Hand-over note after the visit to a maker of shafts and valve spindles

They need a CNC sliding-headstock (Swiss-type) lathe that finishes slender parts from bar, both ends, with nobody standing by at night. We expect to sell 300 machines a year.

**Work**
- Bar up to 32 mm, mostly free-cutting steel, and parts up to 130 mm long. They want two such parts from each grip of the bar.
- Typical shaft: 6 mm diameter, 120 mm long, diameter within 0.02 mm.
- 175 m/min down to 8 mm diameter; roughing 3 mm deep at 0.2 mm per turn.
- Rapids of at least 25 m/min.

**Tools they own and will keep**
- Five 16 x 16 shanks, 130 long.
- Three driven cross tools in ER16, 5,000 rpm, drills to 10 mm.
- Sleeves of 25.4 mm: two for the bar's own end, four for the cut-off end.

**Site**
- Their bar feeder stands on the right, with its centre 1,050 mm above the floor.
- Floor space is 3,400 x 1,950 mm, with pipes and the operator's controls included. Their truck lifts 3.5 t, machine without oil.
- 200 V three-phase behind a 60 A breaker; air at 5 bar.
- Neat cutting oil, at least 180 litres. Steel pipes DN32 and DN15 from their filter plant join on at the left end. Mist extraction is a 100 mm duct.
- Their insurer wants automatic fire extinguishing. Guarding to ISO 23125.

**Money**
Works cost no more than 65,000 euros.

**Our means**
Machining, grinding, sheet metal, welding, painting, wiring and assembly in house. Around us are the usual suppliers: foundries, forges, moulders, gear cutters, spring makers, extruders, hardeners, board assemblers and the catalogue houses for machine parts.

The designer's answer:

**What a 6 mm shaft asks for**

I start with the slender shaft. If a finishing tool pushes it sideways with 50 N while 120 mm stick out of a collet, it bends by 50 × 120³ / (3 × 210,000 × 64) = 2.1 mm. So every turning tip stands 3 mm in front of a guide bushing, and the headstock feeds the bar through.

The other loads follow. Roughing takes 0.6 mm² at about 2,000 N/mm², or 1,200 N. On 32 mm bar that is 19 N m, and 3.5 kW at 175 m/min. For a 10 mm drill I allow 1,500 N of thrust. 175 m/min on 8 mm means 7,000 rpm. Two parts of 130 with a 3 mm cut-off each use 266 mm of bar, so the headstock gets a stroke of 324.

**Turning the bushing with the bar**

A fixed bushing is cheapest, but the bar would rub in it at the full 175 m/min. Mine turns with the bar, which then only slides lengthwise. A third built-in motor with its own drive could turn it, but the cost limit speaks against that. Instead a toothed belt leads from the spindle nose to a splined jackshaft 190 mm behind the bar, and a second belt leads to the bushing. All four pulleys have 56 teeth, so the ratio is 1:1 at any headstock position. The 25 mm jackshaft spans 510 mm between bearings. As a plain shaft it has its first bending speed near 11,700 rpm, above the spindles' 8,000.

Both spindles have built-in motors: 3.7 kW continuous and 24 N m for the main one, 2.2 kW for the back one. A motor beside the headstock would add another fast belt, and its pull on the bearings. Housing, shaft, bearings and chuck are the same in both spindles, so 300 machines give 600 housings and 600 shafts. Two angular contact bearings 7014 stand 40 mm apart at the nose. Behind the motor a roller bearing N1012 lets the shaft grow.

An air cylinder of 50 mm bore works each collet. At 5 bar it gives 980 N, and its fork multiplies this by 207/82 to 2.5 kN at the shifter ring. Cone and fingers should turn that into about 7 kN at the collet, an estimate still to be tested.

**Tools in a row**

A turret must draw back and index for each change. A gang lifts clear and shifts by one pitch of 36 mm, which takes 0.07 s at full rapid plus ramps. I choose the gang: six wedged slots for 16 mm shanks, and four driven spindles beside them. The last of these stands 354 mm behind the bar, so the cross slide travels 366. The tool motor runs to 5,000 rpm, which would leave nothing in hand, so gears of 28:19 bring the tools to 6,000 with the motor at about 4,070.

Once the back spindle has taken the part over, it carries it along a fixed post with five 25.4 mm stations. Four more stations ride beside the back spindle and drill the bar's own end.

All five slides use the same 1 kW servo and a 25 x 10 ball screw. With a lead of 5, 25 m/min would need 5,000 rpm, the motor's limit. With a lead of 20, thrust would fall to 900 N, below the drill's 1,500. A lead of 10 gives 32 m/min at 3,200 rpm and 1,800 N. The vertical slide's motor has a brake.

**Fitting the floor**

Bed, upright and slides are GJL-300, sand cast and milled. A welded frame would save the patterns, but at 300 a year they pay, and iron damps better. The truck's limit rules out thick sections, so the bed is cored to walls of 20 and ribs of 14. Its right half is a ribbed box, open below, under the headstock. Its left half is a bridge on legs, open for chips.

The oil tank slides in under that bridge. Stood across the machine's end, its 700 mm would make the length 3,726, over the limit. The electrical cabinet stands above the base, behind the headstock bay. Behind the covers its 290 mm would make the depth 1,988, also too much.

The height comes from the feeder: machined pads at 802, rails at 890, saddle top at 955, and the spindle centre 95 above that.

Covers are 2 mm DC01, laser cut, bent, welded and powder coated; 300 sets a year don't pay for press tools. Most plates that carry load are S235. Collets, spindle shafts and sleeves are turned from 42CrMo4, hardened and ground. Spacers and adjusting nuts are C45. I buy motors, rails, screws, bearings, belts, way covers, cylinders, pumps, valves, locks and controls.

**Nobody standing by**

An ejector pushes the finished part into a chute, and a belt carries it out through the left wall. The belt runs in a tunnel 1,120 mm long and 48 high, so a hand in the outlet can't reach the slides; the standard distance for such an opening is 850. A stylus feels for a stub after each cut-off. A flame detector releases a CO2 cylinder. Door and bay lid stay locked until everything stands still.

**Order of assembly**

The bed is levelled in its tray and the tank slides in. Decks, upright and headstock base follow; both castings stand on dowels. Then come the headstock slide and the main spindle, which is built aside. The bushing carrier has no dowels: it is tapped true to the main spindle, then tightened. Cross slide, partition, gang, back spindle and posts come next, then conveyor, hood, door, cabinet, bay and pendant. The base panels and the last covers close it up.

**Check against the brief**

- 32 mm bar: met; apart from the collet's own grip, the narrowest bore behind the bushing's pads is 34.
- Two parts a grip: met, 324 mm of stroke for 266.
- Parts of 130: met, if the back spindle comes within 10 mm of the chute before it ejects; the ramp is 243 long.
- 0.02 mm on the slender shaft: to be tested. It depends on bringing bushing and spindles into line within about 0.015.
- 175 m/min on 8 mm: the spindles meet it, 8,000 rpm for 7,000; belts and jackshaft are to be tested at that speed.
- Roughing: met, 19 of 24 N m and 3.5 of 3.7 kW; the motor's short-time rating of 7.5 kW covers the belts' losses.
- Rapids: met, 32 m/min.
- Tools: met, with six shanks, four driven tools at 6,000 rpm, four stations for the bar's end and five for the cut-off end. A 10 mm cross drill is to be tested: at 0.1 mm per turn it takes about 2,000 × 0.1 × 10² / 8 = 2.5 N m, and the driven tools give 2.2 continuously and 6.5 at peak.
- Feeder height: met, 1,050.
- Floor space: met, about 3,030 x 1,750 with pipes, tray and the pendant's swing.
- Mass: met. The pieces as drawn add up to about 3,100 kg without oil, and the truck lifts 3,500.
- Supply: met, 36 A behind 60 A. Air: 5 bar is enough if the collet force proves right.
- Oil: met, 200 litres. Oil connections and mist duct: met.
- Nights with nobody standing by: to be tested. Extinguishing: fitted, discharge to be tested. ISO 23125: not met while the chip door has no lock; the rest is to be assessed on the first machine.
- Cost: not costed; before release parts and labour have to be priced against the limit of 65,000 euros. The belt-driven bushing, the shared spindle pieces, the common feed units and the bent sheet serve it.

I accept some weak spots. The belts run at 37 m/s at full speed and need an endurance test. The turning bushing is long, so at least 189 mm of each bar is left over. The outer two stations beside the back spindle need tools that stand 35 and 115 mm further out, or the spindle meets the back post. The chip door has no lock; a plate behind it bars the direct way to the deck's drain under the back spindle's slides, except for a 40 mm hole for a suction hose. The reach round that plate is still to be assessed. This one can't stay: before release the chip door must get the same guard lock as door and bay lid. The model still lacks this lock. Its seat and its wiring have to be worked out. Lock and tongue together are 84 mm deep, which is all the room between door and bed, so the lock needs a recess in the bed or a place below the bridge, clear of the chip basket's way. Its contacts belong in series with those of the other two locks, but its six wires find only five free terminals in the cabinet.

design.py (build123d, millimetres) builds the pieces and their assembly, and ends with product, the parts list, where each made piece names the folder of its shop programs. Its other words: bodies: what moves as one, the first standing still; joins: how the copies of a body hold; joints: a tree, each at 0 in the pose drawn; stops: copies that meet at the end of a range; loops: pins that close a linkage; couples: gears, screws, belts and cables; followers: pushed along until they touch; springs: their two ends; cables: drawn only; order: each copy with the way it comes from, and how far; show: about six seconds of the product at work; slings: cloth or cord fast to two bodies; yearly: how many are made in a year; spec: the ratings, loads, sizes and flows of such a product; drives: what moves each axis; tools: tool points with their payload; harnesses: wires and cables with their ends, holds and runs, cut to length; fills: oil, gas, sand, potting or vacuum in a vessel, not drawn; tolerances: datums, sizes and fits that matter, by piece. Part 1 of 10:

FILE: design.py
"""Sliding-headstock CNC lathe for 32 mm bar. x runs along the bar from the left wall, y rearward from the white front."""
import math
from contextlib import contextmanager
from dataclasses import dataclass, replace
from functools import cache

from build123d import *


# Bar line
BAR_Y, BAR_Z, BAR_D = 620, 1050, 32
BUSHING_X, BACK_NOSE_X = 1325, 1000
MAIN_NOSE_X = 1805  # headstock retracted
JACK_OFFSET = 190  # jackshaft behind the bar
JACK_Y = BAR_Y + JACK_OFFSET

# Covers. The cut edges of all sheet blanks are broken 0.3 on the belt deburrer, before bending and coating
SHEET = 2
COLLAR, LOW_COLLAR = {4: 1.7, 5: 2}, 1.5  # heights of drawn collars by their thread; low ones may stand on the other face
LENGTH, DEPTH, ROOF_Z = 2450, 1290, 1762
DECK_Z, DECK_T = 800, 6
HOOD_X, CREASE_Z, BROW_Y, ROOF_Y = 1575, 1378, 118, 160
JAMB_LEFT, JAMB_RIGHT, SILL_Z, HEADER_Y = 285, 1332, 958, 765
SHELF_Y, SHELF_LEFT_Z, SHELF_RIGHT_Z = 447, 1510, 1586
HATCH_Y, HATCH_Z = 234, 933
DUCT_X, DUCT_Y, BADGE_EDGE = 178, 1080, 5
BAY_FRONT, BAY_SILL_Z, LID_Y, LID_Z, BAY_TOP, LID_HINGE_Y = 60, 943, 280, 985, 1396, 802
BAR_GUIDE_X0, BAR_GUIDE_X1, BAR_GUIDE_D, BAR_GUIDE_BORE = 2415, 2560, 48, 40
LID_SECTION = [(LID_Y, LID_Z), (LID_Y, 1229), (350, BAY_TOP)]
BASE_X, BASE_Y, SKIRT_Z = 2200, 1158, 85
CHIP_DOOR_X, GRILLE_PANEL_X = 1285, 1540
APRON_SECTION = [(0, 791), (-18, 764), (-18, 230), (56, SKIRT_Z)]
GRILLES = [(1412, 489), (1412, 344)]
BLANK_AT, BLANK_SIDE = (336, 404), 86
SUCTION_D = 40  # way of a suction hose behind the blanking plate
CABINET_X0, CABINET_Y, CABINET_TOP = 1580, 1000, 1700
CABINET_X, CABINET_Z = (CABINET_X0 + LENGTH) / 2, (DECK_Z + CABINET_TOP) / 2
TRAY_X0, TRAY_X1, TRAY_Y0, TRAY_Y1, TRAY_T = 20, 2700, -25, 1180, 3

# Folding door; its pieces are drawn shut, as (y, z)
DOOR_X0, DOOR_X1 = 297, 1320
DOOR_Y, DOOR_FOOT_Z, DOOR_CREASE_Z, DOOR_SLOPE, DOOR_RISE = 12, 962, 1260, 17, 424
FLAP_PIVOT, DOOR_PIVOT, ROLLER_AT = (735, 1740), (143, 1645), (31, 936)
FLAP_OPEN, DOOR_TILT, ROLLER_D, TRACK_T, GUTTER_OFFSET, TRACK_RADII = 87.5, 11, 22, 8, 17, (70, 36, 110)
STRUT_FOOT, STRUT_HEAD = (675, 1640), (405, 1715)  # gas spring eyes
STRUT_LENGTH, STRUT_STROKE, STRUT_GUIDE = 430, 150, 238  # between the eyes, and from the foot to the rod's guide
LID_STRUT_FOOT, LID_STRUT_HEAD, STRUT_PAD_T, HINGE_FLANGE, LOW_FLANGE, ROOF_TAB_Y = (548, 1156), (721, 1378), 10, 30, 12, 900
STRUT_PIN, STRUT_PIN_LENGTH, STRUT_THREAD, STRUT_CLEAR, LUG_PLAY = 10, 25, 8, 10, 0.25  # clear: from a rib to the gas spring's axis
HINGE_XS, DOOR_LUG_XS, LUG_T, HEADER_T = (520, 1100), (400, 1200), 8, 6
WINDOW_X0, WINDOW_X1, WINDOW_LOW, WINDOW_HIGH, HANDLE_X0, HANDLE_X1 = 678, 1265, 34, 362, 700, 1220
PANE_FRONT, PANE_BACK, PANE_LAP, WINDOW_CLAMP_T = -4, -10, 10, 5  # depths behind the door's face

# Bed and fixed castings
BED_X0, BED_X1, BED_Y0, BED_Y1, BED_Z0 = 480, 2192, 68, 1100, 110
BED_TOP, PAD_Z, BED_WALL, BED_RIB = DECK_Z - DECK_T, 802, 20, 14
DRAFT, FILLET, STOCK, HEAVY_STOCK, CHAMFER = 1.5, 4, 3, 5, 0.5  # stock: on the machined faces of small and large castings
BOX_X, BRIDGE_Z, LEG = 1400, 480, 150
MOUNTS = [(x, y) for x in (570, 2100) for y in (185, 985)]
UPRIGHT_X, UPRIGHT_BACK, UPRIGHT_Y0, UPRIGHT_Y1, UPRIGHT_TOP = 1475, 1625, 195, 1050, 1420
PARTITION_X, SLIDE_COVER_X, BAND_X, BAND_Z0, BAND_Z1 = 1400, 1388, 1422, 1137, 1748
TANK_X0, TANK_X1, TANK_Y0, TANK_Y1, TANK_Z0, TANK_Z1 = 40, 1385, 235, 935, 53, 300
PUMP_AT, DRAIN_AT = (200, 830), (300, TANK_Z0 + 24)
CHIP_Y0, CHIP_Y1, BASKET_X0, BASKET_X1, BAFFLE_X = 415, 895, 860, 1262, 323
WELL_X0, WELL_X1, WELL_Y0, WELL_Y1, WELL_DRAINS = 604, 1026, 88, 1190, (300, 560, 900)  # the deck's opening over the X2 ways
KERB, KERB_TOP, KERB_Y0 = 6, DECK_Z + 10, 46
RIM_X0, RIM_X1, RIM_Y, RIM_TOP = 29, 1545, DEPTH - 2 * SHEET - KERB, DECK_Z + 30
FABRIC, LAMELLA, LAMELLA_RISE = 0.4, 0.3, 2  # way covers: with its stiffener a fold shuts to 1.5

# Slides and tool posts
SADDLE_Z, SADDLE_TOP = 930, 955  # under both spindles
X2_TABLE_Z, RAIL_Z = 808, 890
X2_SADDLE_X1, X2_SADDLE_Y0, X2_SADDLE_Y1 = 1105, 586, 805
Y1_FACE, Y1_BACK, GANG_Y0, GANG_Y1 = 1390, 1435, 570, 950
GANG_STEP_Y = 902  # behind it the Y1 saddle is cut back and passes behind the partition
X1_FACE, X1_BACK = 1335, 1360
SHANK, TOOL_PITCH, TOOL_TIP_Z, HOLDER_X, SLOT_X = 16, 36, 1072, 1303, 1322
TOOL_YS = [BAR_Y + k * TOOL_PITCH for k in range(6)]
TOOL_LENGTH, TOOL_HEAD, INSERT_EDGE, INSERT_T, PARTING_WIDTH = 130, 20, 11.6, 4, 3  # inserts DCMT 11
WEDGE_Z = 1160
LIVE_X, LIVE_Y0, LIVE_Y1, LIVE_Z, LIVE_TOP, LIVE_LID_TOP, LIVE_PITCH = 1298, 830, 1085, 1145, 1191, 1222, 38
LIVE_YS = [860 + k * LIVE_PITCH for k in range(4)]
LIVE_SHOULDERS, LIVE_PLATE_TOP = (18, 49), LIVE_Z + 58  # the two bearings of a live spindle stand back to back on these
GEAR_MODULE, LIVE_TEETH, MOTOR_TEETH, BACKLASH, GEAR_Z0, GEAR_Z1 = 2, 19, 28, 0.1, 29, 43
LIVE_MOTOR_X = LIVE_X - GEAR_MODULE * (LIVE_TEETH + MOTOR_TEETH) / 2
SLEEVE_D = 25.4
POST_X0, POST_X1, POST_Y0, POST_Y1, POST_Z0, POST_Z1 = 1230, 1296, 170, 405, 995, 1090
BACK_TOOL_YS = [378 - 45 * k for k in range(5)]
OPPOSITE_X, OPPOSITE_BACK, OPPOSITE_YS = 920, 863, [714 + 31 * k for k in range(4)]
CHUTE_X0, CHUTE_X1, CHUTE_Y, CHUTE_Z0, CHUTE_Z1 = 1125, 1384, 106, 905, 1072
PULLEY_TEETH, BELT_PITCH = 56, 5  # HTD 5M
PULLEY_D = PULLEY_TEETH * BELT_PITCH / math.pi - 1.14
GROOVE_DEPTH, GROOVE_ROOT, GROOVE_TIP, GROOVE_FLANK = 2.16, 1.56, 0.48, 6  # HTD 5M: radii at root and tip, and the flank's angle
BELT_BACK, IDLER_D, IDLER_DROP, IDLER_THROW = 2, 50, 50, 4  # turning an idler's eccentric hub takes up or gives 1.9 of belt

# Spindles, measured rearward from the cap nut's face
HOUSING_HALF, HOUSING_END, STATOR_X, FOOT_TOP = 95, 385, 222, -75
FORK_X, FORK_PIVOT_Z, CYLINDER_Z, CHUCK_STROKE = 482, -82, 125, 40
SHIFTER_X0, SHIFTER_X1, SHIFTER_FLAT = FORK_X - 6.5, FORK_X + 6.5, 48.7  # faces of the shifter bearing, and floor of the slots for the fork's pins
HOUSING_FACE, NIP = 73, 0.02  # a cap's spigot is ground at assembly to nip the outer rings by this much
FINGER_X, FINGER_R, FINGER_SLOT, FINGER_BORE, SLIDING_KEY_PLAY, DOG_HALF = 562, 37, 10.2, 6.05, 0.1, 5
CONE_CREST, FINGER_SHOE = 12, 8  # radii that slide over each other as the collet tightens
PURGE_X, PURGE_R, JACKET_PORTS, LEAD_OUTLET = 193, 62, [(243, 48), (268, 48)], (212, -20)
JACKET_FITTING, PURGE_FITTING = 24, 17  # heights
PURGE_ORIFICE = 0.7  # meters the air to each labyrinth
JACKET_SEALS, JACKET_GROOVE, MAIN_CORE, BACK_CORE = (81, 5), 3.4, 125, 90
GUIDE_PIN_X, NOSE_KEY_X, CONE_KEY_X, SLEEVE_SPRING = 45, 45, 492, (3, 41, 30, 70)  # spring: wire, outside, fitted and free length
BUSHING_PIN_X, BUSHING_KEY_X, PAD_BORE, PAD_D, PAD_LENGTH, PAD_SPAN = 34, 139, BAR_D + 0.04, 37, 20, 110
SLIT, SLIT_SAW, SLIT_FLOOR, COLLET_SLIT_X, BUSHING_SLIT_X = 1.5, 63, 15, 52, 36  # the saw's centre stops there

# Conveyor, pendant, extinguisher
CONVEYOR_X0, CONVEYOR_X1, CONVEYOR_Y0, CONVEYOR_Y1, CONVEYOR_Z0, CONVEYOR_Z1 = -178, 1385, 18, 98, 815, 892
CONVEYOR_Y, DRUM_XS, DRUM_Z, DRUM_D = (CONVEYOR_Y0 + CONVEYOR_Y1) / 2, (-130, 1360), 840, 36
TUNNEL_X0, TUNNEL_X1, TUNNEL_Y0, TUNNEL_Z, TUNNEL_SKIRT_X = 4, CHUTE_X0 - 1, 5, 908, 385  # the covered part of the conveyor
SHAFT_FLAT = 4.5  # from the gear motor's axis
PENDANT_AT, PENDANT_YAW = (2070, 118, 1065), -46
PENDANT_CHANNEL_T = 3
POST_SEAT_Z, POST_SHOULDER_Z = 717, BED_TOP + 0.5  # the post stands on its foot, with its shoulder clear of the bed
PENDANT_X0, PENDANT_X1, PENDANT_FRONT, PENDANT_BACK, PENDANT_CHIN, PENDANT_TILT, PENDANT_FACE = -110, 490, -190, 62, 62, 20, 375
BOTTLE_X, BOTTLE_Y, BOTTLE_Z, BOTTLE_D, STRAP_ZS = -84, 1225, 835, 140, (1035, 1482)
GAS_PIPE_X, GAS_PIPE_Z, NOZZLE_Y, TEE_Y = -25, 1628, 243, 1062
OIL_PIPE_Y, RETURN_Z, FILL_Z, VALVE_BALL = 1260, 418, 613, 52
GAS_PIPE_D, GAS_PIPE_BORE, GAS_PIPE_LENGTH = 10, 7, TEE_Y - NOZZLE_Y - 40
SKID, SKID_WALL, SKID_Y0, SKID_Y1 = 50, 3, TANK_Y0 + 10, TANK_Y1 - 10

# Bent pipes: corners, diameter, bend radius, bore
PIPES = {
    "Return pipe": ([(30, OIL_PIPE_Y, RETURN_Z), (400, OIL_PIPE_Y, RETURN_Z), (400, 920, RETURN_Z), (400, 820, RETURN_Z - 58)], 42.4, 85, 36),
    "Fill pipe": ([(-35, OIL_PIPE_Y, FILL_Z), (350, OIL_PIPE_Y, FILL_Z), (350, 760, FILL_Z), (350, 760, FILL_Z - 100)], 21.3, 50, 16.1),
    "Return elbow": ([(0, 0, 0), (-110, 0, 0), (-110, 0, -170)], 42.4, 70, 36),
    "Fill elbow": ([(0, 0, 0), (-240, 0, 0), (-240, 0, -120)], 21.3, 50, 16.1),
    "Spray pipe": ([(6, 0, 0), (-25, 0, 0), (-52, 0, -18)], 8, 20, 6),
}

HOME = Location()
CUT, KEEP = Mode.SUBTRACT, Mode.INTERSECT
WAYS = {"+x": (1, 0, 0), "-x": (-1, 0, 0), "+y": (0, 1, 0), "-y": (0, -1, 0), "+z": (0, 0, 1), "-z": (0, 0, -1)}
PITCH = {3: 0.5, 4: 0.7, 5: 0.8, 6: 1, 8: 1.25, 10: 1.5, 12: 1.75, 16: 2}
KEYWAY = {4: (2.5, 1.8), 6: (3.5, 2.8)}  # DIN 6885: depth in shaft and hub by the key's width
CLEARANCE = {3: 3.4, 4: 4.5, 5: 5.5, 6: 6.6, 8: 9, 10: 11, 12: 13.5, 16: 17.5}
CAP_HEAD = {3: 5.5, 4: 7, 5: 8.5, 6: 10, 8: 13, 10: 16, 12: 18, 16: 24}
COUNTERBORE = {3: 6.5, 4: 8, 5: 10, 6: 11, 8: 15, 10: 18, 12: 20, 16: 26}
HEX_KEY = {3: 2.5, 4: 3, 5: 4, 6: 5, 8: 6, 10: 8, 12: 10, 16: 14}


# Features. Each works along an axis: w is measured along it, and (u, v) is (y, z) for x, (x, z) for y and (x, y) for z.

def point(axis, w, u, v):
    return Vector(*{"x": (w, u, v), "y": (u, w, v), "z": (u, v, w)}[axis])


def facing(way, w, u, v):
    """A place whose z points the given way."""
    return Plane(point(way[1], w, u, v), x_dir=point(way[1], 0, 1, 0), z_dir=WAYS[way]).location


def grid(us, vs):
    return [(u, v) for u in us for v in vs]


def circle_of(d, count, start=0, u=0, v=0):
    turns = [math.radians(start + 360 * k / count) for k in range(count)]
    return [(u + d / 2 * math.cos(a), v + d / 2 * math.sin(a)) for a in turns]


def rect(u0, u1, v0, v1, r=0):
    return [(u0, v0, r), (u1, v0, r), (u1, v1, r), (u0, v1, r)]


def square(side, r=0):
    return rect(-side / 2, side / 2, -side / 2, side / 2, r)


def hexagon(flats, u=0, v=0):
    return circle_of(flats / math.cos(math.pi / 6), 6, 0, u, v)


def rounded(corners, radii, closed):
    """Lines through the corners, joined by tangent arcs."""
    spans = []
    for k, (corner, r) in enumerate(zip(corners, radii)):
        if not r:
            spans.append((corner, None, corner))
            continue
        back, on = (corners[k - 1] - corner).normalized(), (corners[(k + 1) % len(corners)] - corner).normalized()
        half = math.acos(back.dot(on)) / 2
        reach = r / math.tan(half)
        spans.append((corner + back * reach, corner + (back + on).normalized() * (r / math.sin(half) - r), corner + on * reach))
    edges = []
    for k, (start, middle, end) in enumerate(spans):
        if middle is not None:
            edges.append(Edge.make_three_point_arc(start, middle, end))
        following = spans[(k + 1) % len(spans)][0]
        if (closed or k + 1 < len(spans)) and (following - end).length > 1e-6:
            edges.append(Edge.make_line(end, following))
    return Wire(edges)


def sketch(axis, w, corners):
    """A face through corners (u, v) or (u, v, radius)."""
    return Face(rounded([point(axis, w, *c[:2]) for c in corners], [c[2] if len(c) > 2 else 0 for c in corners], True))


def prism(axis, w0, w1, corners, mode=Mode.ADD):
    extrude(sketch(axis, w0, corners), amount=w1 - w0, dir=point(axis, 1, 0, 0), mode=mode)


def block(x0, x1, y0, y1, z0, z1, mode=Mode.ADD):
    prism("z", z0, z1, rect(x0, x1, y0, y1), mode)


def rounds(axis, w0, w1, d, spots=((0, 0),), mode=Mode.ADD):
    with Locations(*[facing("+" + axis, (w0 + w1) / 2, u, v) for u, v in spots]):
        Cylinder(d / 2, abs(w1 - w0), mode=mode)


def bores(axis, w0, w1, d, spots=((0, 0),)):
    rounds(axis, w0, w1, d, spots, CUT)


def turned(axis, profile, at=(0, 0), mode=Mode.ADD):
    """A body of revolution through (w, diameter) or (w, diameter, radius)."""
    corners = [(profile[0][0], 0), *profile, (profile[-1][0], 0)]
    section = rounded([point(axis, c[0], at[0] + c[1] / 2, at[1]) for c in corners], [c[2] if len(c) > 2 else 0 for c in corners], True)
    revolve(Face(section), Axis(point(axis, 0, *at), point(axis, 1, 0, 0)), mode=mode)


def stepped(axis, start, steps, at=(0, 0), mode=Mode.ADD):
    """A shaft or bore from start through steps of (diameter, end)."""
    starts = [start] + [end for _, end in steps]
    turned(axis, [(w, d) for (d, end), begin in zip(steps, starts) for w in (begin, end)], at, mode)


def ring(axis, w0, w1, outer, inner, at=(0, 0)):
    rounds(axis, w0, w1, outer, [at])
    bores(axis, w0, w1, inner, [at])


def lands(start, steps, side=1):
    """Corners (w, diameter) of a shaft through steps of (diameter, end) or (diameter, end, chamfer). Each outer corner that has room is chamfered."""
    corners = []
    for k, (d, end, *size) in enumerate(steps):
        c = size[0] if size else CHAMFER
        first, last = (c and (j not in range(len(steps)) or side * (d - steps[j][0]) >= 2 * c + 0.5) for j in (k - 1, k + 1))
        corners += [(start, d - 2 * side * c), (start + c, d)] if first else [(start, d)]
        corners += [(end - c, d), (end, d - 2 * side * c)] if last else [(end, d)]
        start = end
    return corners


def seats(start, steps):
    """The same for a bore."""
    return lands(start, steps, -1)


@dataclass
class Section:
    """A turned piece: corners (w, diameter) of its outside and its bore, with w rising."""
    outside: list
    inside: list = None
    axis: str = "x"
    at: tuple = (0, 0)


def revolved(section):
    turned(section.axis, section.outside, section.at)
    if section.inside:
        turned(section.axis, section.inside, section.at, CUT)


def key_seat(axis, w, way, d, width):
    """Where a key lies on a shaft through the origin: x along the shaft, z outward from the keyway's floor."""
    return Plane(point(axis, w, 0, 0) + Vector(WAYS[way]) * (d / 2 - KEYWAY[width][0]), x_dir=point(axis, 1, 0, 0), z_dir=WAYS[way]).location


def shaft_keyway(seat, width, length):
    extrude(seat * sketch("z", 0, rect(-length / 2, length / 2, -width / 2, width / 2, width / 2)), amount=width, mode=CUT)


def hub_keyway(seat, width, play=0):
    with Locations(seat * Pos(0, 0, sum(KEYWAY[width]) / 2)):
        Box(100, width + play, sum(KEYWAY[width]), mode=CUT)


def drafted(axis, w0, w1, corners, edge=FILLET, angle=DRAFT, mode=Mode.ADD):
    """A cast body that narrows from its outline at w0 to rounded edges at w1."""
    plane = Plane(facing(("+" if w1 > w0 else "-") + axis, w0, 0, 0))
    body = Solid.extrude(sketch(axis, w0, corners), point(axis, w1 - w0, 0, 0))
    if angle:
        body = body.draft(body.faces().filter_by(plane, reverse=True), plane, angle)
    if edge:
        body = body.fillet(edge, body.faces().sort_by(Axis(plane.location))[-1].edges())
    add(body, mode=mode)


def hollow(axis, mouth, floor, corners, edge=FILLET, angle=DRAFT):
    """A cast pocket, with its outline at the mouth."""
    drafted(axis, mouth, floor, corners, edge, angle, CUT)


def dishes(axis, mouth, face, spots):
    """Cast hollows that keep the heads of clamping screws below a machined face."""
    for u, v in spots:
        turned(axis, [(mouth, 36), (face + math.copysign(6, face - mouth), 24, FILLET)], (u, v), CUT)


@dataclass
class Cut:
    """What a cutter takes off a casting from one side, down to a floor: the whole face, or an outline less its islands."""
    way: str
    floor: float
    outline: list = None
    islands: tuple = ()


def machine(*cuts):
    with BuildPart() as chips:
        for cut in cuts:
            area = sketch(cut.way[1], cut.floor, cut.outline or rect(-LENGTH, LENGTH, -LENGTH, LENGTH))
            for island in cut.islands:
                area -= sketch(cut.way[1], cut.floor, island)
            extrude(area, amount=LENGTH, dir=WAYS[cut.way])
    add(chips.part, mode=CUT)


def shifted(path, amounts, closed=False):
    """The path with each leg moved to its left, all by one amount or each by its own."""
    corners = [Vector(*c[:2]) for c in path]
    legs = [(b - a).normalized() for a, b in zip(corners, corners[1:] + corners[:closed])]
    normals = [Vector(-leg.Y, leg.X) for leg in legs]
    amounts = amounts if isinstance(amounts, list) else [amounts] * len(legs)
    moved = []
    for k, corner in enumerate(corners):
        i, j = (k - 1, k) if closed else (max(k - 1, 0), min(k, len(legs) - 1))
        m, n, a, b = normals[i], normals[j], amounts[i], amounts[j]
        turn = m.cross(n).Z
        step = n * b if abs(turn) < 1e-9 else Vector(a * n.Y - b * m.Y, b * m.X - a * n.X) / turn
        moved.append((corner.X + step.X, corner.Y + step.Y))
    return moved


def sheet_faces(path, t):
    """Both faces of a bent sheet that lies left of the path (right, if t is negative). Inside radius: t, or a corner's third number."""
    near, far = [c[:2] for c in path], shifted(path, t)
    for k in range(1, len(path) - 1):
        a, b, c = (Vector(*p[:2]) for p in path[k - 1:k + 2])
        r = path[k][2] if len(path[k]) > 2 else abs(t)
        outside = (b - a).cross(c - b).Z * t > 0
        near[k], far[k] = (*near[k], r + abs(t) * outside), (*far[k], r + abs(t) * (not outside))
    return near, far


def folded(axis, w0, w1, path, t=SHEET):
    near, far = sheet_faces(path, t)
    prism(axis, w0, w1, near + far[::-1])


def panel(axis, w, t, corners, lips):
    """A sheet from w to w + t, its corners anticlockwise, with lips bent toward t: {edge: height or (height, short at start, short at end)}."""
    bend, up = 2 * abs(t), point(axis, math.copysign(1, t), 0, 0)
    flat = shifted(corners, [bend * (k in lips) for k in range(len(corners))], True)
    prism(axis, w, w + t, [(*f, *c[2:]) for f, c in zip(flat, corners)])
    for k, lip in lips.items():
        height, first, last = lip if isinstance(lip, tuple) else (lip, 1, 1)
        a, b = point(axis, w, *flat[k]), point(axis, w, *flat[(k + 1) % len(flat)])
        along = (b - a).normalized()
        out = along.cross(point(axis, 0, 1, 0).cross(point(axis, 0, 0, 1)))
        near, far = sheet_faces([(0, 0), (bend, 0), (bend, height)], abs(t))
        section = near + far[::-1]
        wire = rounded([a + along * first + out * c[0] + up * c[1] for c in section], [c[2] if len(c) > 2 else 0 for c in section], True)
        extrude(Face(wire), amount=(b - a).length - first - last, dir=along)


def all_round(height):
    return dict.fromkeys(range(4), height)


def tube(corners, d, bend, bore=0):
    path = rounded([Vector(*c) for c in corners], [0] + [bend] * (len(corners) - 2) + [0], False)
    mouth = Plane(corners[0], z_dir=Vector(*corners[1]) - Vector(*corners[0]))
    sweep(Face(Wire.make_circle(d / 2, mouth), [Wire.make_circle(bore / 2, mouth)] if bore else []), path)


def belt_loop(axis, w0, w1, u0, u1, v, d, t):
    prism(axis, w0, w1, rect(u0 - d / 2 - t, u1 + d / 2 + t, v - d / 2 - t, v + d / 2 + t, d / 2 + t))
    prism(axis, w0, w1, rect(u0 - d / 2, u1 + d / 2, v - d / 2, v + d / 2, d / 2), CUT)


def swung(pivot, angle):
    """A turn about a line along x that lifts what lies in front of it."""
    return Pos(0, *pivot) * Rot(-angle, 0, 0) * Pos(0, -pivot[0], -pivot[1])


# Screw patterns: one pattern drills the upper piece, taps the lower one and places the screws.

@dataclass
class Screws:
    head: str
    d: int
    length: int
    grip: float
    places: list
    sunk: float = 0

    def at(self, *frames):
        return replace(self, places=[frame * place for frame in frames for place in self.places])


def caps(d, length, grip, way, w, spots, sunk=0):
    return Screws("Cap", d, length, grip, [facing(way, w, u, v) for u, v in spots], sunk)


def buttons(way, w, spots, grip=SHEET, d=5, length=10):
    return Screws("Button", d, length, grip, [facing(way, w, u, v) for u, v in spots])


def sink(screws, d, top, bottom, mode=CUT):
    with Locations(*[place * Pos(0, 0, (top + bottom) / 2) for place in screws.places]):
        Cylinder(d / 2, top - bottom, mode=mode)


def drill(*patterns):
    for screws in patterns:
        sink(screws, CLEARANCE[screws.d], 0, -screws.grip)
        if screws.sunk:
            sink(screws, COUNTERBORE[screws.d], screws.sunk, 0)


def tap(*patterns):
    depths = [screws.length + 3 * PITCH[screws.d] for screws in patterns]
    add([place * Pos(0, 0, -depth) * Solid.make_cylinder(screws.d / 2, depth - screws.grip) for screws, depth in zip(patterns, depths) for place in screws.places], mode=CUT)


def tap_collars(sheet, *patterns, height=None):
    """Where screws meet a thin sheet, a collar is drawn out behind it to carry the thread."""
    for screws in patterns:
        own = replace(screws, places=[place for place in screws.places if sheet.part.is_inside((place * Pos(0, 0, -screws.grip - SHEET / 2)).position)])
        sink(own, own.d + SHEET, -own.grip, -own.grip - SHEET - (height or COLLAR[own.d]), Mode.ADD)
        tap(own)


def bosses(screws, d, tip, foot):
    """Cast bosses that flare from their tips to their feet; both are measured along the screws from under the heads."""
    with Locations(*[place * Pos(0, 0, -(tip + foot) / 2) * Rot(180 * (tip > foot), 0, 0) for place in screws.places]):
        Cone(d / 2 + abs(foot - tip), d / 2, abs(foot - tip))


DOWEL_FIT, DOWEL_ROOM, DOWEL_FLOAT = 0.02, 3, 1  # tight below and free above; past each end; each way in a slot


@dataclass
class Dowels:
    """Pins on a joint, half in each piece."""
    d: int
    length: int
    places: list

    def at(self, frame):
        return replace(self, places=[frame * place for place in self.places])


def dowels(d, length, z, spots):
    return Dowels(d, length, [Pos(x, y, z) for x, y in spots])


def ream_below(pins):
    sink(pins, pins.d - DOWEL_FIT, 0, -pins.length / 2 - DOWEL_ROOM)


def ream_above(pins, count=2):
    sink(replace(pins, places=pins.places[:count]), pins.d + DOWEL_FIT, pins.length / 2 + DOWEL_ROOM, 0)


def slot_above(pins):
    """Where two pins stand far apart, the second lies in a slot (H7 across) that points to the first, and only keeps the piece from turning."""
    first, second = (place.position for place in pins.places)
    frame, r = Plane(second, x_dir=second - first), (pins.d + DOWEL_FIT) / 2
    corners = [frame.from_local_coords(corner) for corner in rect(-r - DOWEL_FLOAT, r + DOWEL_FLOAT, -r, r)]
    return Cut("-z", second.Z + pins.length / 2 + DOWEL_ROOM, [(corner.X, corner.Y, r) for corner in corners])


# Feed axes. In a feed's frame x runs along the screw from its thrust shoulder, and z points to the table

TABLE_RISE, BRACKET_SEAT, NUT_LENGTH, BUFFER, LEAD, MOTOR_FACE, RAIL_PITCH = 35, -5, 85, 18, 10, -156, 60
SERVO_LENGTH, BRAKE_SERVO_LENGTH, SERVO_SOCKET_X, SERVO_SOCKETS = 141, 185, 65, (60, 18)  # power and encoder sockets, from the motor's end
SERVO_TORQUE, SERVO_PEAK, FEED_THRUST = 3.18, 9.6, 2 * math.pi * 0.9 * 1000 / LEAD  # N m, and N for each N m
SHOULDER, SHOULDER_WIDTH = 3.5, 8  # datum edges of the first rail and its carriages
NUT_HOUSING_X0, NUT_HOUSING_X1, NUT_HOUSING_HALF, OIL_X, OIL_Z = 12, 72, 35, 42, 28.5  # the housing's oil galleries cross there


@dataclass
class Guide:
    size: int
    width: float
    height: float
    waist: float
    screw: int
    counterbore: float
    top: float
    gap: float
    block_width: float
    block_length: float
    steel_length: float
    along: float
    across: float


GUIDE_25 = Guide(25, 23, 22, 16.6, 6, 9, 40, 5.5, 48, 84, 58, 35, 35)  # profile rail 25, square block
GUIDE_20 = Guide(20, 20, 17.5, 14.6, 5, 8.5, 30, 4.6, 44, 77.5, 50.5, 36, 32)  # profile rail 20, square block


@dataclass
class Feed:
    name: str
    frame: Location
    guide: Guide
    gauge: float
    rail_middle: float
    rail_length: float
    blocks: tuple
    back: float
    forward: float
    table: float

    @property
    def foot(self):
        return TABLE_RISE - self.guide.top

    @property
    def thread(self):
        return 2 * BUFFER + self.back + NUT_LENGTH + self.forward

    @property
    def nut(self):
        return self.frame * Pos(BUFFER + self.back, 0, 0)

    @property
    def end(self):
        return self.frame * Pos(self.thread, 0, 0)

    @property
    def rails(self):
        return [self.frame * Pos(self.rail_middle, side * self.gauge / 2, self.foot) for side in (-1, 1)]

    @property
    def carriages(self):
        """The two on a rail turn their oil inlets to each other."""
        return [self.frame * Pos(x, side * self.gauge / 2, self.foot) * Rot(0, 0, 180 * k) for side in (-1, 1) for k, x in enumerate(self.blocks)]

    @property
    def rail_screws(self):
        count, grip = round(self.rail_length / RAIL_PITCH), self.guide.height - self.guide.counterbore
        return caps(self.guide.screw, self.guide.size, grip, "+z", grip, [((k - (count - 1) / 2) * RAIL_PITCH, 0) for k in range(count)], self.guide.counterbore)

    @property
    def block_screws(self):
        return replace(block_screws(self.guide), sunk=self.table).at(*self.carriages)

    @property
    def nut_screws(self):
        return replace(NUT_HOUSING_SCREWS, sunk=self.table).at(self.nut)

    def way(self, side=1):
        return next(name for name, way in WAYS.items() if Vector(way) * side == Plane(self.frame).z_dir)

    def level(self, z):
        """A height in the feed's frame, as a coordinate of the machine."""
        return (self.frame * Pos(0, 0, z)).position.dot(point(self.way()[1], 1, 0, 0))

    def area(self, x0, x1, y0, y1, r=0):
        """A rectangle in the feed's frame, as an outline on the machine."""
        ends = [(self.frame * Pos(x, y, 0)).position for x, y in ((x0, y0), (x1, y1))]
        us, vs = (sorted(end.dot(point(self.way()[1], 0, *unit)) for end in ends) for unit in ((1, 0), (0, 1)))
        return rect(*us, *vs, r)

    @property
    def rail_shoulder(self):
        edge = (self.guide.width - self.gauge) / 2
        return self.area(self.rail_middle - self.rail_length / 2, self.rail_middle + self.rail_length / 2, edge, edge + SHOULDER_WIDTH)

    def rail_cuts(self, outline=None):
        """The face that the rails lie on."""
        return [Cut(self.way(), self.level(self.foot + SHOULDER), outline), Cut(self.way(), self.level(self.foot), outline, (self.rail_shoulder,))]

    @property
    def pockets(self):
        """Under the screw: the nut's trough, the motor's well, and the seats of bracket and end support."""
        sizes = ((-10, self.thread + 30, 38, -30), (-300, 8, 54, -54), (-94, 4, 84, BRACKET_SEAT), (self.thread - 6, self.thread + 28, 64, BRACKET_SEAT))
        return [Cut(self.way(), self.level(floor), self.area(x0, x1, -half, half, 10.5)) for x0, x1, half, floor in sizes if floor < self.foot]

    @property
    def table_cuts(self):
        """The face that lies on the carriages."""
        edge, half = (self.guide.block_width - self.gauge) / 2, self.guide.steel_length / 2
        shoulder = self.area(self.blocks[0] - half, self.blocks[1] + half, edge, edge + SHOULDER_WIDTH)
        return [Cut(self.way(-1), self.level(TABLE_RISE - SHOULDER)), Cut(self.way(-1), self.level(TABLE_RISE), islands=(shoulder,))]


def block_screws(guide):
    return caps(guide.screw, 20, 14, "+z", guide.top + 14, grid((-guide.along / 2, guide.along / 2), (-guide.across / 2, guide.across / 2)))


def feed_frame(origin, along, up):
    return Plane(origin, x_dir=WAYS[along], z_dir=WAYS[up]).location


Z_RAIL, LONG_RAIL = 600, 760  # both spindles run on rails of one length, and so do Y1 and X2
Z1 = Feed("Z1", feed_frame((2130, BAR_Y, SADDLE_Z - TABLE_RISE), "-x", "+z"), GUIDE_25, 210, 192, Z_RAIL, (-60, 120), 2, 322, 25)
Y1 = Feed("Y1", feed_frame((Y1_BACK + TABLE_RISE, 962, 1280), "-y", "-x"), GUIDE_25, 190, 379, LONG_RAIL, (52, 352), 10, 356, 45)
X1 = Feed("X1", feed_frame((X1_BACK + TABLE_RISE, 760, 1404), "-z", "-x"), GUIDE_20, 210, 99, 320, (74, 189), 93, 27, 25)
X2 = Feed("X2", feed_frame((815, 830, X2_TABLE_Z - TABLE_RISE), "-y", "+z"), GUIDE_25, 360, 344, LONG_RAIL, (70, 200), 2, 480, 82)
Z2 = Feed("Z2", feed_frame((480, 695, SADDLE_Z - TABLE_RISE), "+x", "+z"), GUIDE_25, 170, 305, Z_RAIL, (65, 210), 2, 320, 25)


def tap_feed(feed):
    tap(feed.rail_screws.at(*feed.rails), BRACKET_SCREWS.at(feed.frame), SUPPORT_SCREWS.at(feed.end))


# Frames of the modules
MAIN = Pos(MAIN_NOSE_X, BAR_Y, BAR_Z)
BACK = Pos(BACK_NOSE_X, BAR_Y, BAR_Z) * Rot(0, 0, 180)
GUIDE = Pos(BUSHING_X, BAR_Y, BAR_Z)
FEED_MOTOR = facing("+x", MOTOR_FACE, 0, 0)
LIVE_MOTOR = Pos(LIVE_MOTOR_X, LIVE_YS[1], LIVE_LID_TOP) * Rot(180, 0, -90)
LIVE_SPINDLES = [Pos(LIVE_X, y, LIVE_Z) * Rot(0, 0, 90) for y in LIVE_YS]
WEDGES = [Pos(SLOT_X - SHANK, y + SHANK / 2, WEDGE_Z) for y in TOOL_YS]
FLAP = swung(FLAP_PIVOT, FLAP_OPEN)
DOOR = FLAP * swung(DOOR_PIVOT, DOOR_TILT - FLAP_OPEN)
DOOR_SLANT = Pos(0, DOOR_Y, DOOR_CREASE_Z) * Rot(90 - DOOR_SLOPE, 0, 0)
BROW_SLOPE = math.degrees(math.atan2(BROW_Y, ROOF_Z - CREASE_Z))
RELEASE_BOX = Pos(1462, 0, CREASE_Z) * Rot(90 - BROW_SLOPE, 0, 0) * Pos(0, 142, 0)
PENDANT = Pos(*PENDANT_AT) * Rot(0, 0, PENDANT_YAW)
CONSOLE = Pos(PENDANT_X0, PENDANT_FRONT, PENDANT_CHIN) * Rot(90 - PENDANT_TILT, 0, 0)
OUTLET = Pos(CONVEYOR_X0, CONVEYOR_Y, 822) * Rot(0, -25, 0)
DRUM_CAPS = [facing("-y", CONVEYOR_Y0, x, DRUM_Z) for x in DRUM_XS] + [facing("+y", CONVEYOR_Y1, DRUM_XS[1], DRUM_Z)]
STRAPS = [Pos(BOTTLE_X, BOTTLE_Y, z) for z in STRAP_ZS]


def on_slant(frame, rise, out=0):
    """(y, z) of a point on a slanted face."""
    return tuple((frame * Pos(0, rise, out)).position)[1:]


def carried(frame, spot):
    return tuple((frame * Pos(0, *spot)).position)[1:]


def hinge_frame(origin, toward_door, out):
    return Plane(origin, x_dir=WAYS[toward_door], z_dir=WAYS[out]).location


BLANKING_PLATE = facing("-y", APRON_SECTION[1][0], *BLANK_AT)
CHIP_HINGES = [hinge_frame((0, 14, z), "-y", "-x") for z in (300, 695)]
LID_HINGES = [hinge_frame((x, LID_HINGE_Y, BAY_TOP), "-y", "+z") for x in (1750, 2280)]
LID_SLOPE = math.degrees(math.atan2(BAY_TOP - LID_SECTION[1][1], LID_SECTION[2][0] - LID_Y))
LID_PULL, PULL_SIZE = Pos((HOOD_X + LENGTH) / 2, *LID_SECTION[1]) * Rot(LID_SLOPE, 0, 0) * Pos(0, 60, 0), (104, 32)
CABINET_DOOR = Pos(CABINET_X, DEPTH, CABINET_Z)
CABINET_HINGES = [hinge_frame((LENGTH, DEPTH - 28, z), "+y", "+x") for z in (950, 1550)]
ROLLER_OPEN = carried(DOOR, ROLLER_AT)
ROLLER_PATH = [ROLLER_AT, (ROLLER_AT[0], 1262), (147, 1648), (305, ROLLER_OPEN[1] + 10), ROLLER_OPEN]
HOOD_SECTION = [(28, DECK_Z), (0, DECK_Z), (0, CREASE_Z), (BROW_Y, ROOF_Z), (ROOF_Y, ROOF_Z)]
HOOD_INSIDE = sheet_faces(HOOD_SECTION, -SHEET)[1]

# Screws of the feed units and spindles, each in its module's frame
BRACKET_SCREWS = caps(8, 35, 20, "+z", 15, grid((-66, -20), (-66, 66)))
SUPPORT_SCREWS = caps(6, 25, 15, "+z", 10, grid((11,), (-50, 50)))
THRUST_SCREWS = caps(6, 25, 13, "-x", -45, circle_of(70, 4, 45), 9)
MOTOR_SCREWS = caps(8, 20, 10, "-z", -10, circle_of(115, 4, 45))
COUPLING_SCREWS = caps(4, 16, 7, "+z", 7, grid((-116, -80), (15,)), 14)
NUT_FLANGE_SCREWS = caps(6, 20, 5.5, "-x", 6.5, circle_of(51, 4, 45), 6.5)
NUT_HOUSING_SCREWS = caps(6, 20, 11, "+z", TABLE_RISE + 11, grid((27, 57), (-28, 28)))
HOUSING_SCREWS = caps(10, 35, 20, "+z", -75, grid((172, 425), (-83, 83)))
FRONT_CAP_SCREWS = caps(6, 20, 6, "-x", 67, circle_of(124, 6), 7)
REAR_CAP_SCREWS = caps(6, 25, 15, "+x", 400, circle_of(174, 4, 45))
CYLINDER_SCREWS = caps(6, 20, 12, "+z", HOUSING_HALF + 12, [(292, -42), (372, 42)])
PICKUP_SCREWS = caps(5, 30, 19, "+x", 419, grid((-12, 12), (68,)))
BUSHING_SCREWS = caps(8, 20, 4, "-x", 71, circle_of(143, 4, 45), 22)
BUSHING_COVER_SCREWS = buttons("+x", 121, circle_of(107, 3), 6, length=12)
FORK_BRACKET_SCREWS = caps(6, 20, 11, "+x", 411, grid((-19, 19), (FORK_PIVOT_Z,)))
TERMINAL_BOX, TERMINAL_BOX_TOP, STATOR_STRIP = rect(201, 277, -64, 26, 6), HOUSING_HALF + 42, facing("-x", 256, LEAD_OUTLET[1], HOUSING_HALF + 16)
TERMINAL_BOX_SCREWS = caps(4, 50, 45, "+z", TERMINAL_BOX_TOP + 3, [(208, -57), (270, 19)])
OIL_PORTS = [facing("-y", -NUT_HOUSING_HALF, OIL_X, OIL_Z), facing("+y", NUT_HOUSING_HALF, OIL_X, OIL_Z), facing("+x", NUT_HOUSING_X1, 0, OIL_Z)]
NUT_OIL_HOLES, OIL_MOUTH = [Rot(tilt, 0, 0) * Pos(5, 0, 31) for tilt in (70, -70)], facing("+x", 12, 0, 6)

# Keys, each in its shaft's frame, and dowels
NOSE_KEY, CONE_KEY, BUSHING_KEY = key_seat("x", NOSE_KEY_X, "-y", 74, 4), key_seat("x", CONE_KEY_X, "+y", 56, 4), key_seat("x", BUSHING_KEY_X, "+y", 57, 4)
JACK_KEY, SLIDING_KEY = key_seat("x", 134, "+y", 20, 4), key_seat("x", 50, "+y", 40, 4)
LIVE_KEY, MOTOR_KEY = (key_seat("z", (GEAR_Z0 + GEAR_Z1) / 2, "+x", d, width) for d, width in ((15, 4), (19, 6)))
MOTOR_GEAR = Pos(LIVE_MOTOR_X, LIVE_YS[1], LIVE_Z) * Rot(0, 0, 90 / MOTOR_TEETH)
UPRIGHT_DOWELS = dowels(10, 40, PAD_Z, grid((1440,), (275, 975)))
Z1_BASE_DOWELS = dowels(10, 40, PAD_Z, [(1720, BAR_Y + 110), (2080, BAR_Y - 110)])
HOUSING_DOWELS = dowels(8, 20, -HOUSING_HALF, [(215, -62), (300, 62)])
LIVE_LID_DOWELS = dowels(6, 40, LIVE_TOP, [(1235, 850), (1260, 1070)])

# Screws of the castings
UPRIGHT_SCREWS = caps(16, 70, 43, "+z", 845, grid((1440,), (240, 500, 760, 1010)) + grid((1598,), (330, 955)))
Z1_BASE_SCREWS = caps(12, 60, 40, "+z", PAD_Z + 40, grid((1720, 1900, 2080), (BAR_Y - 68, BAR_Y + 68)), 50)
CARRIER_SCREWS = caps(12, 60, 40, "-x", UPRIGHT_X - 40, grid((452, 908), (910, 1110)), 35)
JACK_BRACKET_SCREWS = caps(8, 35, 20, "+z", SADDLE_TOP + 20, grid((1890,), (JACK_Y - 55, JACK_Y + 55)))
JACK_STAND_SCREWS = caps(8, 35, 20, "+z", PAD_Z + 20, grid((1980,), (JACK_Y - 20, JACK_Y + 20)))
JACK_STAND_DOWELS = dowels(6, 40, PAD_Z, grid((1997,), (JACK_Y - 20, JACK_Y + 20)))
IDLER_AT, IDLER_SCREW = (BAR_Y + JACK_OFFSET / 2, BAR_Z - IDLER_DROP), caps(6, 25, 14, "+z", 14, [(IDLER_THROW, 0)], 21)
SPINDLE_IDLER, BUSHING_IDLER = facing("-x", 1865, *IDLER_AT), facing("+x", 1440, *IDLER_AT)
STAND_SCREWS = caps(10, 35, 20, "+z", PAD_Z + 20, grid((1300, 1325), (215, 360)))
POST_SCREWS = caps(8, 35, 20, "+z", POST_Z0 + 20, grid((1280,), (220.5, 265.5, 310.5, 355.5)), 80)
OPPOSITE_SCREWS = caps(10, 35, 20, "+z", SADDLE_TOP + 20, grid((765, 822), (738, 790)))
HOLDER_SCREWS = caps(8, 35, 20, "-x", X1_FACE - 20, grid((612, 700, 812), (1216,)), 12)
HOLDER_FOOT_SCREWS = caps(6, 20, 6.5, "-x", X1_FACE - 6.5, grid([TOOL_YS[k] for k in (0, 3, 5)], (1150,)), 6.5)  # sunk under the shanks
HOLDER_DOWELS = Dowels(8, 20, [facing("-x", X1_FACE, y, 1216) for y in (655, 786)])
WEDGE_SCREWS = caps(5, 30, 19, "-x", -6, grid((4,), (-20, 20)))
LIVE_CASE_SCREWS = caps(8, 35, 12, "-x", X1_FACE - 12, grid((965, 1035), (1237,)) + [(838, 1250)])
LIVE_BODY_SCREWS = caps(6, 150, X1_FACE - 1198, "-x", 1198, [(836.5, 1164), (1002, 1155), (1035, 1155)])
LIVE_LID_SCREWS = caps(6, 25, 15, "+z", LIVE_TOP + 15, grid((1210, 1306), (1070,)) + [(1210, 840), (1260, 840)], 16)
DETECTOR_X, DETECTOR_Y, DETECTOR_TOP, STYLUS_X = 1274, LIVE_Y0 - 8, 1203, 1314
DETECTOR_SCREWS = caps(5, 20, 12, "-y", LIVE_Y0 - 12, grid((DETECTOR_X,), (1155, 1180)), 4)
GREASE_PORT, NOZZLE_INLET = Pos(1284, 988, LIVE_LID_TOP), Pos(1218, 998, LIVE_LID_TOP + 38)
EJECTOR_SCREWS = caps(6, 20, 4, "+z", SADDLE_TOP + 4, grid((515, 545), (735,)))

# Screws of the covers
LEFT_DECK_SCREWS = buttons("+z", DECK_Z, grid((540,), (150, 600, 1050)) + grid((1240,), (130, 1050)), DECK_T, 8, 20)
RIGHT_DECK_SCREWS = buttons("+z", DECK_Z, grid((1650, 2160), (220,)) + grid((1900, 2160), (940,)), DECK_T, 8, 20)
FRONT_RIGGER_SCREWS = caps(8, 20, 4, "-x", BED_X0 - 4, grid((110,), (180, 700)))
REAR_RIGGER_SCREWS = caps(8, 20, 4, "-x", BED_X0 - 4, grid((1060,), (180, 700)))
LEFT_PANEL_FRONT_SCREWS = buttons("-y", 16, grid((16,), (200, 750)), length=8)
LEFT_PANEL_REAR_SCREWS = buttons("+y", BASE_Y, grid((16,), (150, 750)), length=8)
FRONT_PANEL_SCREWS = buttons("-y", BAY_FRONT, [(1800, 738), (2150, 738), (1630, 145), (2150, 145)], d=6, length=12)
END_PANEL_SCREWS = buttons("+x", BASE_X, grid((260, 1050), (145, 738)), d=6, length=12)
REAR_PANEL_SCREWS = buttons("+y", BED_Y1 + 8, grid((540, 2150), (145, 738)) + [(1340, 738)], d=6, length=12)
GRILLE_PANEL_SCREWS = buttons("-y", -18, [(1405, 731), (1510, 245)], d=6, length=12)
BLANK_SCREWS = buttons("+z", SHEET, grid((-33, 33), (-33, 33)), length=8)
FAN_SCREWS = replace(buttons("-y", -2, [(-52.5, -52.5), (52.5, 52.5)], 4, 4), sunk=5)
HOOD_SCREWS = buttons("+z", DECK_Z + SHEET, grid((16,), (300, 750, 1230)) + grid((1559,), (100, 1230)) + grid((1480,), (16,)))
ROOF_SCREWS = buttons("+z", ROOF_Z, grid((16, 1559), (480, 1220)) + grid((400, 1220), (HEADER_Y + 30,)), length=8)
REAR_WALL_ZS = (900, 1620)  # the left screws hold the mist drain's clips too
REAR_WALL_SCREWS, DRAIN_CLIP_SCREWS = buttons("+y", DEPTH, grid((1559,), REAR_WALL_ZS), length=8), buttons("+y", DEPTH + 1, grid((16,), REAR_WALL_ZS), SHEET + 1)
ACCESS_SCREWS = buttons("-x", -SHEET, grid((578, 999), (1584,)), length=8)
RIM_SCREWS = buttons("+y", DEPTH, grid(range(217, 1500, 380), (DECK_Z + 16,)), 2 * SHEET)
HATCH_SCREWS = buttons("+z", DECK_Z + SHEET, grid((16,), (135, 210)))
PARTITION_SCREWS = buttons("-x", PARTITION_X, grid((480, 880), (900, 1080)))
CASSETTE_SCREWS = buttons("-x", PARTITION_X, grid((183,), (1125, 1735)))
BAND_SCREWS = buttons("-y", GANG_Y0 - SHEET, grid((BAND_X + 7,), (1240, 1440)), d=4)
CHIP_APRON_SCREWS = buttons("-x", PARTITION_X - SHEET, grid((470, 890), (850,)), length=8)
FRONT_SLIDE_SCREWS = buttons("-x", SLIDE_COVER_X, grid((580,), (1220, 1460)))
REAR_SLIDE_SCREWS = buttons("-x", SLIDE_COVER_X, grid((894,), (1320, 1475)))
X1_CASSETTE_SCREWS = buttons("-x", SLIDE_COVER_X - SHEET, grid((580, 894), (1185,)), 2 * SHEET, length=12)
X1_BAND_SCREWS = buttons("+x", X1_BACK + SHEET, grid((665, 855), (1172,)), d=4)
GANG_HOOD_FRONT_SCREWS = buttons("-x", SLIDE_COVER_X - SHEET, grid((548,), (1260, 1460)), length=8)
GANG_HOOD_REAR_SCREWS = buttons("-x", SLIDE_COVER_X - SHEET, grid((1216,), (1260, 1500)), length=8)
POST_COVER_SCREWS = buttons("-x", POST_X0 - SHEET, grid((200, 378), (980,)))
CHUTE_SCREWS = buttons("-y", POST_Y0 - SHEET, grid((1266, 1282), (981,)))
BACK_COVER_SCREWS = buttons("-y", BAR_Y - HOUSING_HALF - SHEET, grid((640, 803), (990, 1102)))
Z2_COVER_SCREWS = buttons("+x", 1108, grid((650, 740), (850,)), 3)
Z2_FLANGE_SCREWS = buttons("+x", 1108, grid((650, 740), (908,)), 3, length=8)
Z2_BELLOWS_SCREWS = buttons("+x", 844, grid((650, 740), (942,)))

Z2_TAIL_SCREWS = buttons("-x", 500 - SHEET, grid((618, 772), (941,)))
X2_FLANGE_SCREWS = buttons("-y", KERB_Y0 - KERB, grid((680, 950), (DECK_Z + 5,)), KERB, 4)
X2_BELLOWS_SCREWS = buttons("-y", 584, grid((620, 1070), (826,)))
X2_REAR_FLANGE_SCREWS = buttons("+y", WELL_Y1 + KERB, grid((680, 950), (DECK_Z + 5,)), KERB, 4)
X2_REAR_BELLOWS_SCREWS = buttons("+y", 807, grid((620, 1010), (866,)))
BAY_SCREWS = buttons("+z", DECK_Z + SHEET, grid((2434,), (330, 940)) + grid((2260, 2380), (76,)))
ROOF_TAB_SCREWS = buttons("+x", HOOD_X + SHEET, [(ROOF_TAB_Y, BAY_TOP + 16)], length=8)
BAY_HATCH_SCREWS = buttons("+x", LENGTH + 3, grid((BAR_Y - 78, BAR_Y + 78), (845, 1085)), 3, length=8)
POST_LOCK_SCREWS = caps(8, 20, 12, "-y", BED_Y0 + 8, grid(PENDANT_AT[:1], (738, 772)), 8)
TRACK_SCREWS = [buttons(way, x, [(11.5, 1000), (55, 1410), (230, 1675)], TRACK_T, length=12) for way, x in (("+x", JAMB_LEFT + TRACK_T), ("-x", JAMB_RIGHT - TRACK_T))]
HANDLE_SCREWS = buttons("+y", DOOR_Y + SHEET, grid((HANDLE_X0, HANDLE_X1), (995,)), d=8, length=20)
WINDOW_SCREWS = buttons("-z", PANE_BACK - WINDOW_CLAMP_T, grid((WINDOW_X0 - 22, (WINDOW_X0 + WINDOW_X1) / 2, WINDOW_X1 + 22), (WINDOW_LOW - 20, WINDOW_HIGH + 20)),
                        WINDOW_CLAMP_T, 4)
CONVEYOR_SCREWS = buttons("+z", DECK_Z + SHEET, grid((-10, 10), (118,)), length=8)
CONVEYOR_FEET = [Pos(x, 0, 0) for x in (120, 1160)]
CONVEYOR_COVER_SCREWS = buttons("+y", CONVEYOR_Y1 + SHEET, grid((130, 370), (DRUM_Z,)), length=8)
DRUM_CAP_SCREWS = buttons("+z", 6, circle_of(28, 3), 6, 4, 10)
GEAR_MOTOR_SCREWS = buttons("-y", CONVEYOR_Y1 - SHEET, grid((DRUM_XS[0] - 28, DRUM_XS[0] + 28), (880,)))
OUTLET_SCREWS = buttons("-y", CONVEYOR_Y0 - SHEET, grid((-170,), (840, 876)), length=8)
LINER_SCREWS = buttons("-y", CONVEYOR_Y0 - SHEET, grid((-215,), (818, 858)), length=8)
DRIP_PAN_SCREWS = buttons("-y", CONVEYOR_Y0 - SHEET, grid((-47, -14), (832,)), length=8)
STRAP_SCREWS = buttons("-x", -BOTTLE_X - 3, grid((-48, 48), (0,)), 3)
CABINET_SCREWS = buttons("+z", DECK_Z + SHEET, grid((1640, 2390), (1130, 1220)), d=6, length=12)
HUB_SCREWS = buttons("+z", SHEET + PENDANT_CHANNEL_T, circle_of(98, 3, 60), SHEET + PENDANT_CHANNEL_T, length=12)
PENDANT_BACK_SCREWS = buttons("+y", PENDANT_BACK + SHEET, grid((-80, 460), (30, 325)), length=8)
PENDANT_HANDLE_SCREWS = buttons("+z", SHEET, grid((-12, 415), (-160,)), d=8, length=20)
DISPLAY_SCREWS = replace(buttons("+z", 4, grid((94, 352), (132, 322)), 4, 4), sunk=4)
KEYPAD_SCREWS = buttons("-z", -SHEET, [(373, 320), (525, 128)], d=3, length=5)
RELEASE_SCREWS = buttons("-z", -SHEET, grid((-40, 40), (0,)), length=12)
HINGE_SCREWS = [buttons("+z", 3, grid((x,), (-18, 18)), 3, length=8) for x in (-16, 16)]
MANIFOLD_SCREWS = buttons("+z", 0, grid((0,), (470, 720)), d=6, length=12)
SHELF_SLOPE = math.degrees(math.atan2(SHELF_RIGHT_Z - SHELF_LEFT_Z, JAMB_RIGHT - JAMB_LEFT))
MANIFOLD_X, MANIFOLD_Z, MANIFOLD_EDGE, VALVE_YS = 1150, 1505, 10, (735, 685, 630, 580, 535, 495)
MANIFOLD_SEAT = Pos(MANIFOLD_X, 0, SHELF_LEFT_Z + (MANIFOLD_X - JAMB_LEFT) * math.tan(math.radians(SHELF_SLOPE))) * Rot(0, -SHELF_SLOPE, 0)
SPRAY_BAR_SCREWS = caps(5, 30, 22, "+z", POST_Z1 + 22, grid((1257,), (220, 355)), 8)
LAMP_SCREWS = buttons("-y", HEADER_Y, grid((600, 1000), (1650,)), HEADER_T, length=12)
LUBE_SCREWS = buttons("+x", BASE_X + 3, grid((95, 165), (345,)), 3, length=8)
AIR_UNIT_SCREWS = buttons("+x", BASE_X + 3, grid((90, 130), (770,)), 3, length=8)
FLANGE_SIDES, FLANGE_SCREWS = (HOME, Rot(0, 0, 180)), caps(16, 35, 16, "+x", 80, circle_of(100, 4, 45))
PUMP_SCREWS = caps(6, 20, 10, "+z", TANK_Z1 + 13, circle_of(140, 4, 45, *PUMP_AT))
DUCT, DUCT_SCREWS = Pos(DUCT_X, DUCT_Y, ROOF_Z), buttons("+z", 2, circle_of(186, 3, 20), length=8)
PLATE_SCREWS = buttons("+y", CABINET_Y + 2 * SHEET, grid((1610, 2420), (880, 1250, 1630)), length=8)

# Controls on the pendant's face
STOP_AT, HANDWHEEL_AT, OVERRIDE_AT = (100, 66), (204, 66), (392, 66)
BUTTONS = {"Black button": [(62, 263)], "Green button": grid((327, 455), (82,)),
           "Red button": grid((327, 455), (48,)), "White button": [(62, 298), (263, 92), (263, 66), (263, 40), (529, 82), (529, 48)]}
KEYS = grid(range(382, 500, 21), (181, 199, 217, 236)) + grid((382, 403, 434, 452, 470, 488), (256,)) + grid((458, 476, 494), (162,))
KEYS += grid((385, 403, 421, 439), (134, 151)) + grid((514,), (228, 250)) + grid((382, 416, 446, 464, 482, 500, 518), (286,))
BLOW_GUN = PENDANT * Pos(110, -160, -68)

# Pendant board on the display's back, with a socket for each control
BOARD_T, BOARD_HOLE = 1.6, 3.2
PANEL_BOARD_SIZE, PANEL_BOARD = (224, 76), Pos(223, 202, -48) * Rot(0, 180, 0)
PANEL_BOARD_SCREWS = buttons("+z", BOARD_T, grid((-70, 70), (-16, 32)), BOARD_T, 3, 5)
CONTROLS = sorted([(at, f"{piece}-{k + 1}") for piece, spots in BUTTONS.items() for k, at in enumerate(spots)] + [(HANDWHEEL_AT, "Handwheel-1"), (OVERRIDE_AT, "Override switch-1")])
PANEL_SOCKETS = {"J1": ((0, 31), ["+24V", "0V", "SDA", "SCL", "WHEEL_A", "WHEEL_B"])}
for k, (_, control) in enumerate(CONTROLS):
    special = {"Handwheel-1": ["+5V", "0V", "WHEEL_A", "WHEEL_B"], "Override switch-1": ["0V", "RATE1", "RATE2", "RATE4", "RATE8"]}
    PANEL_SOCKETS[f"J{k + 2}"] = (99 - 16.5 * k, -31), special.get(control, [f"KEY{k + 2}", "0V", "+24V", f"LAMP{k + 2}"])
DISPLAY_SOCKETS = {name: facing("-z", -40, x, 285) for name, x in (("power", 145), ("data", 180), ("panel", 223), ("keys", 315))}
KEYPAD_SOCKET = facing("-z", -12, 410, 285)
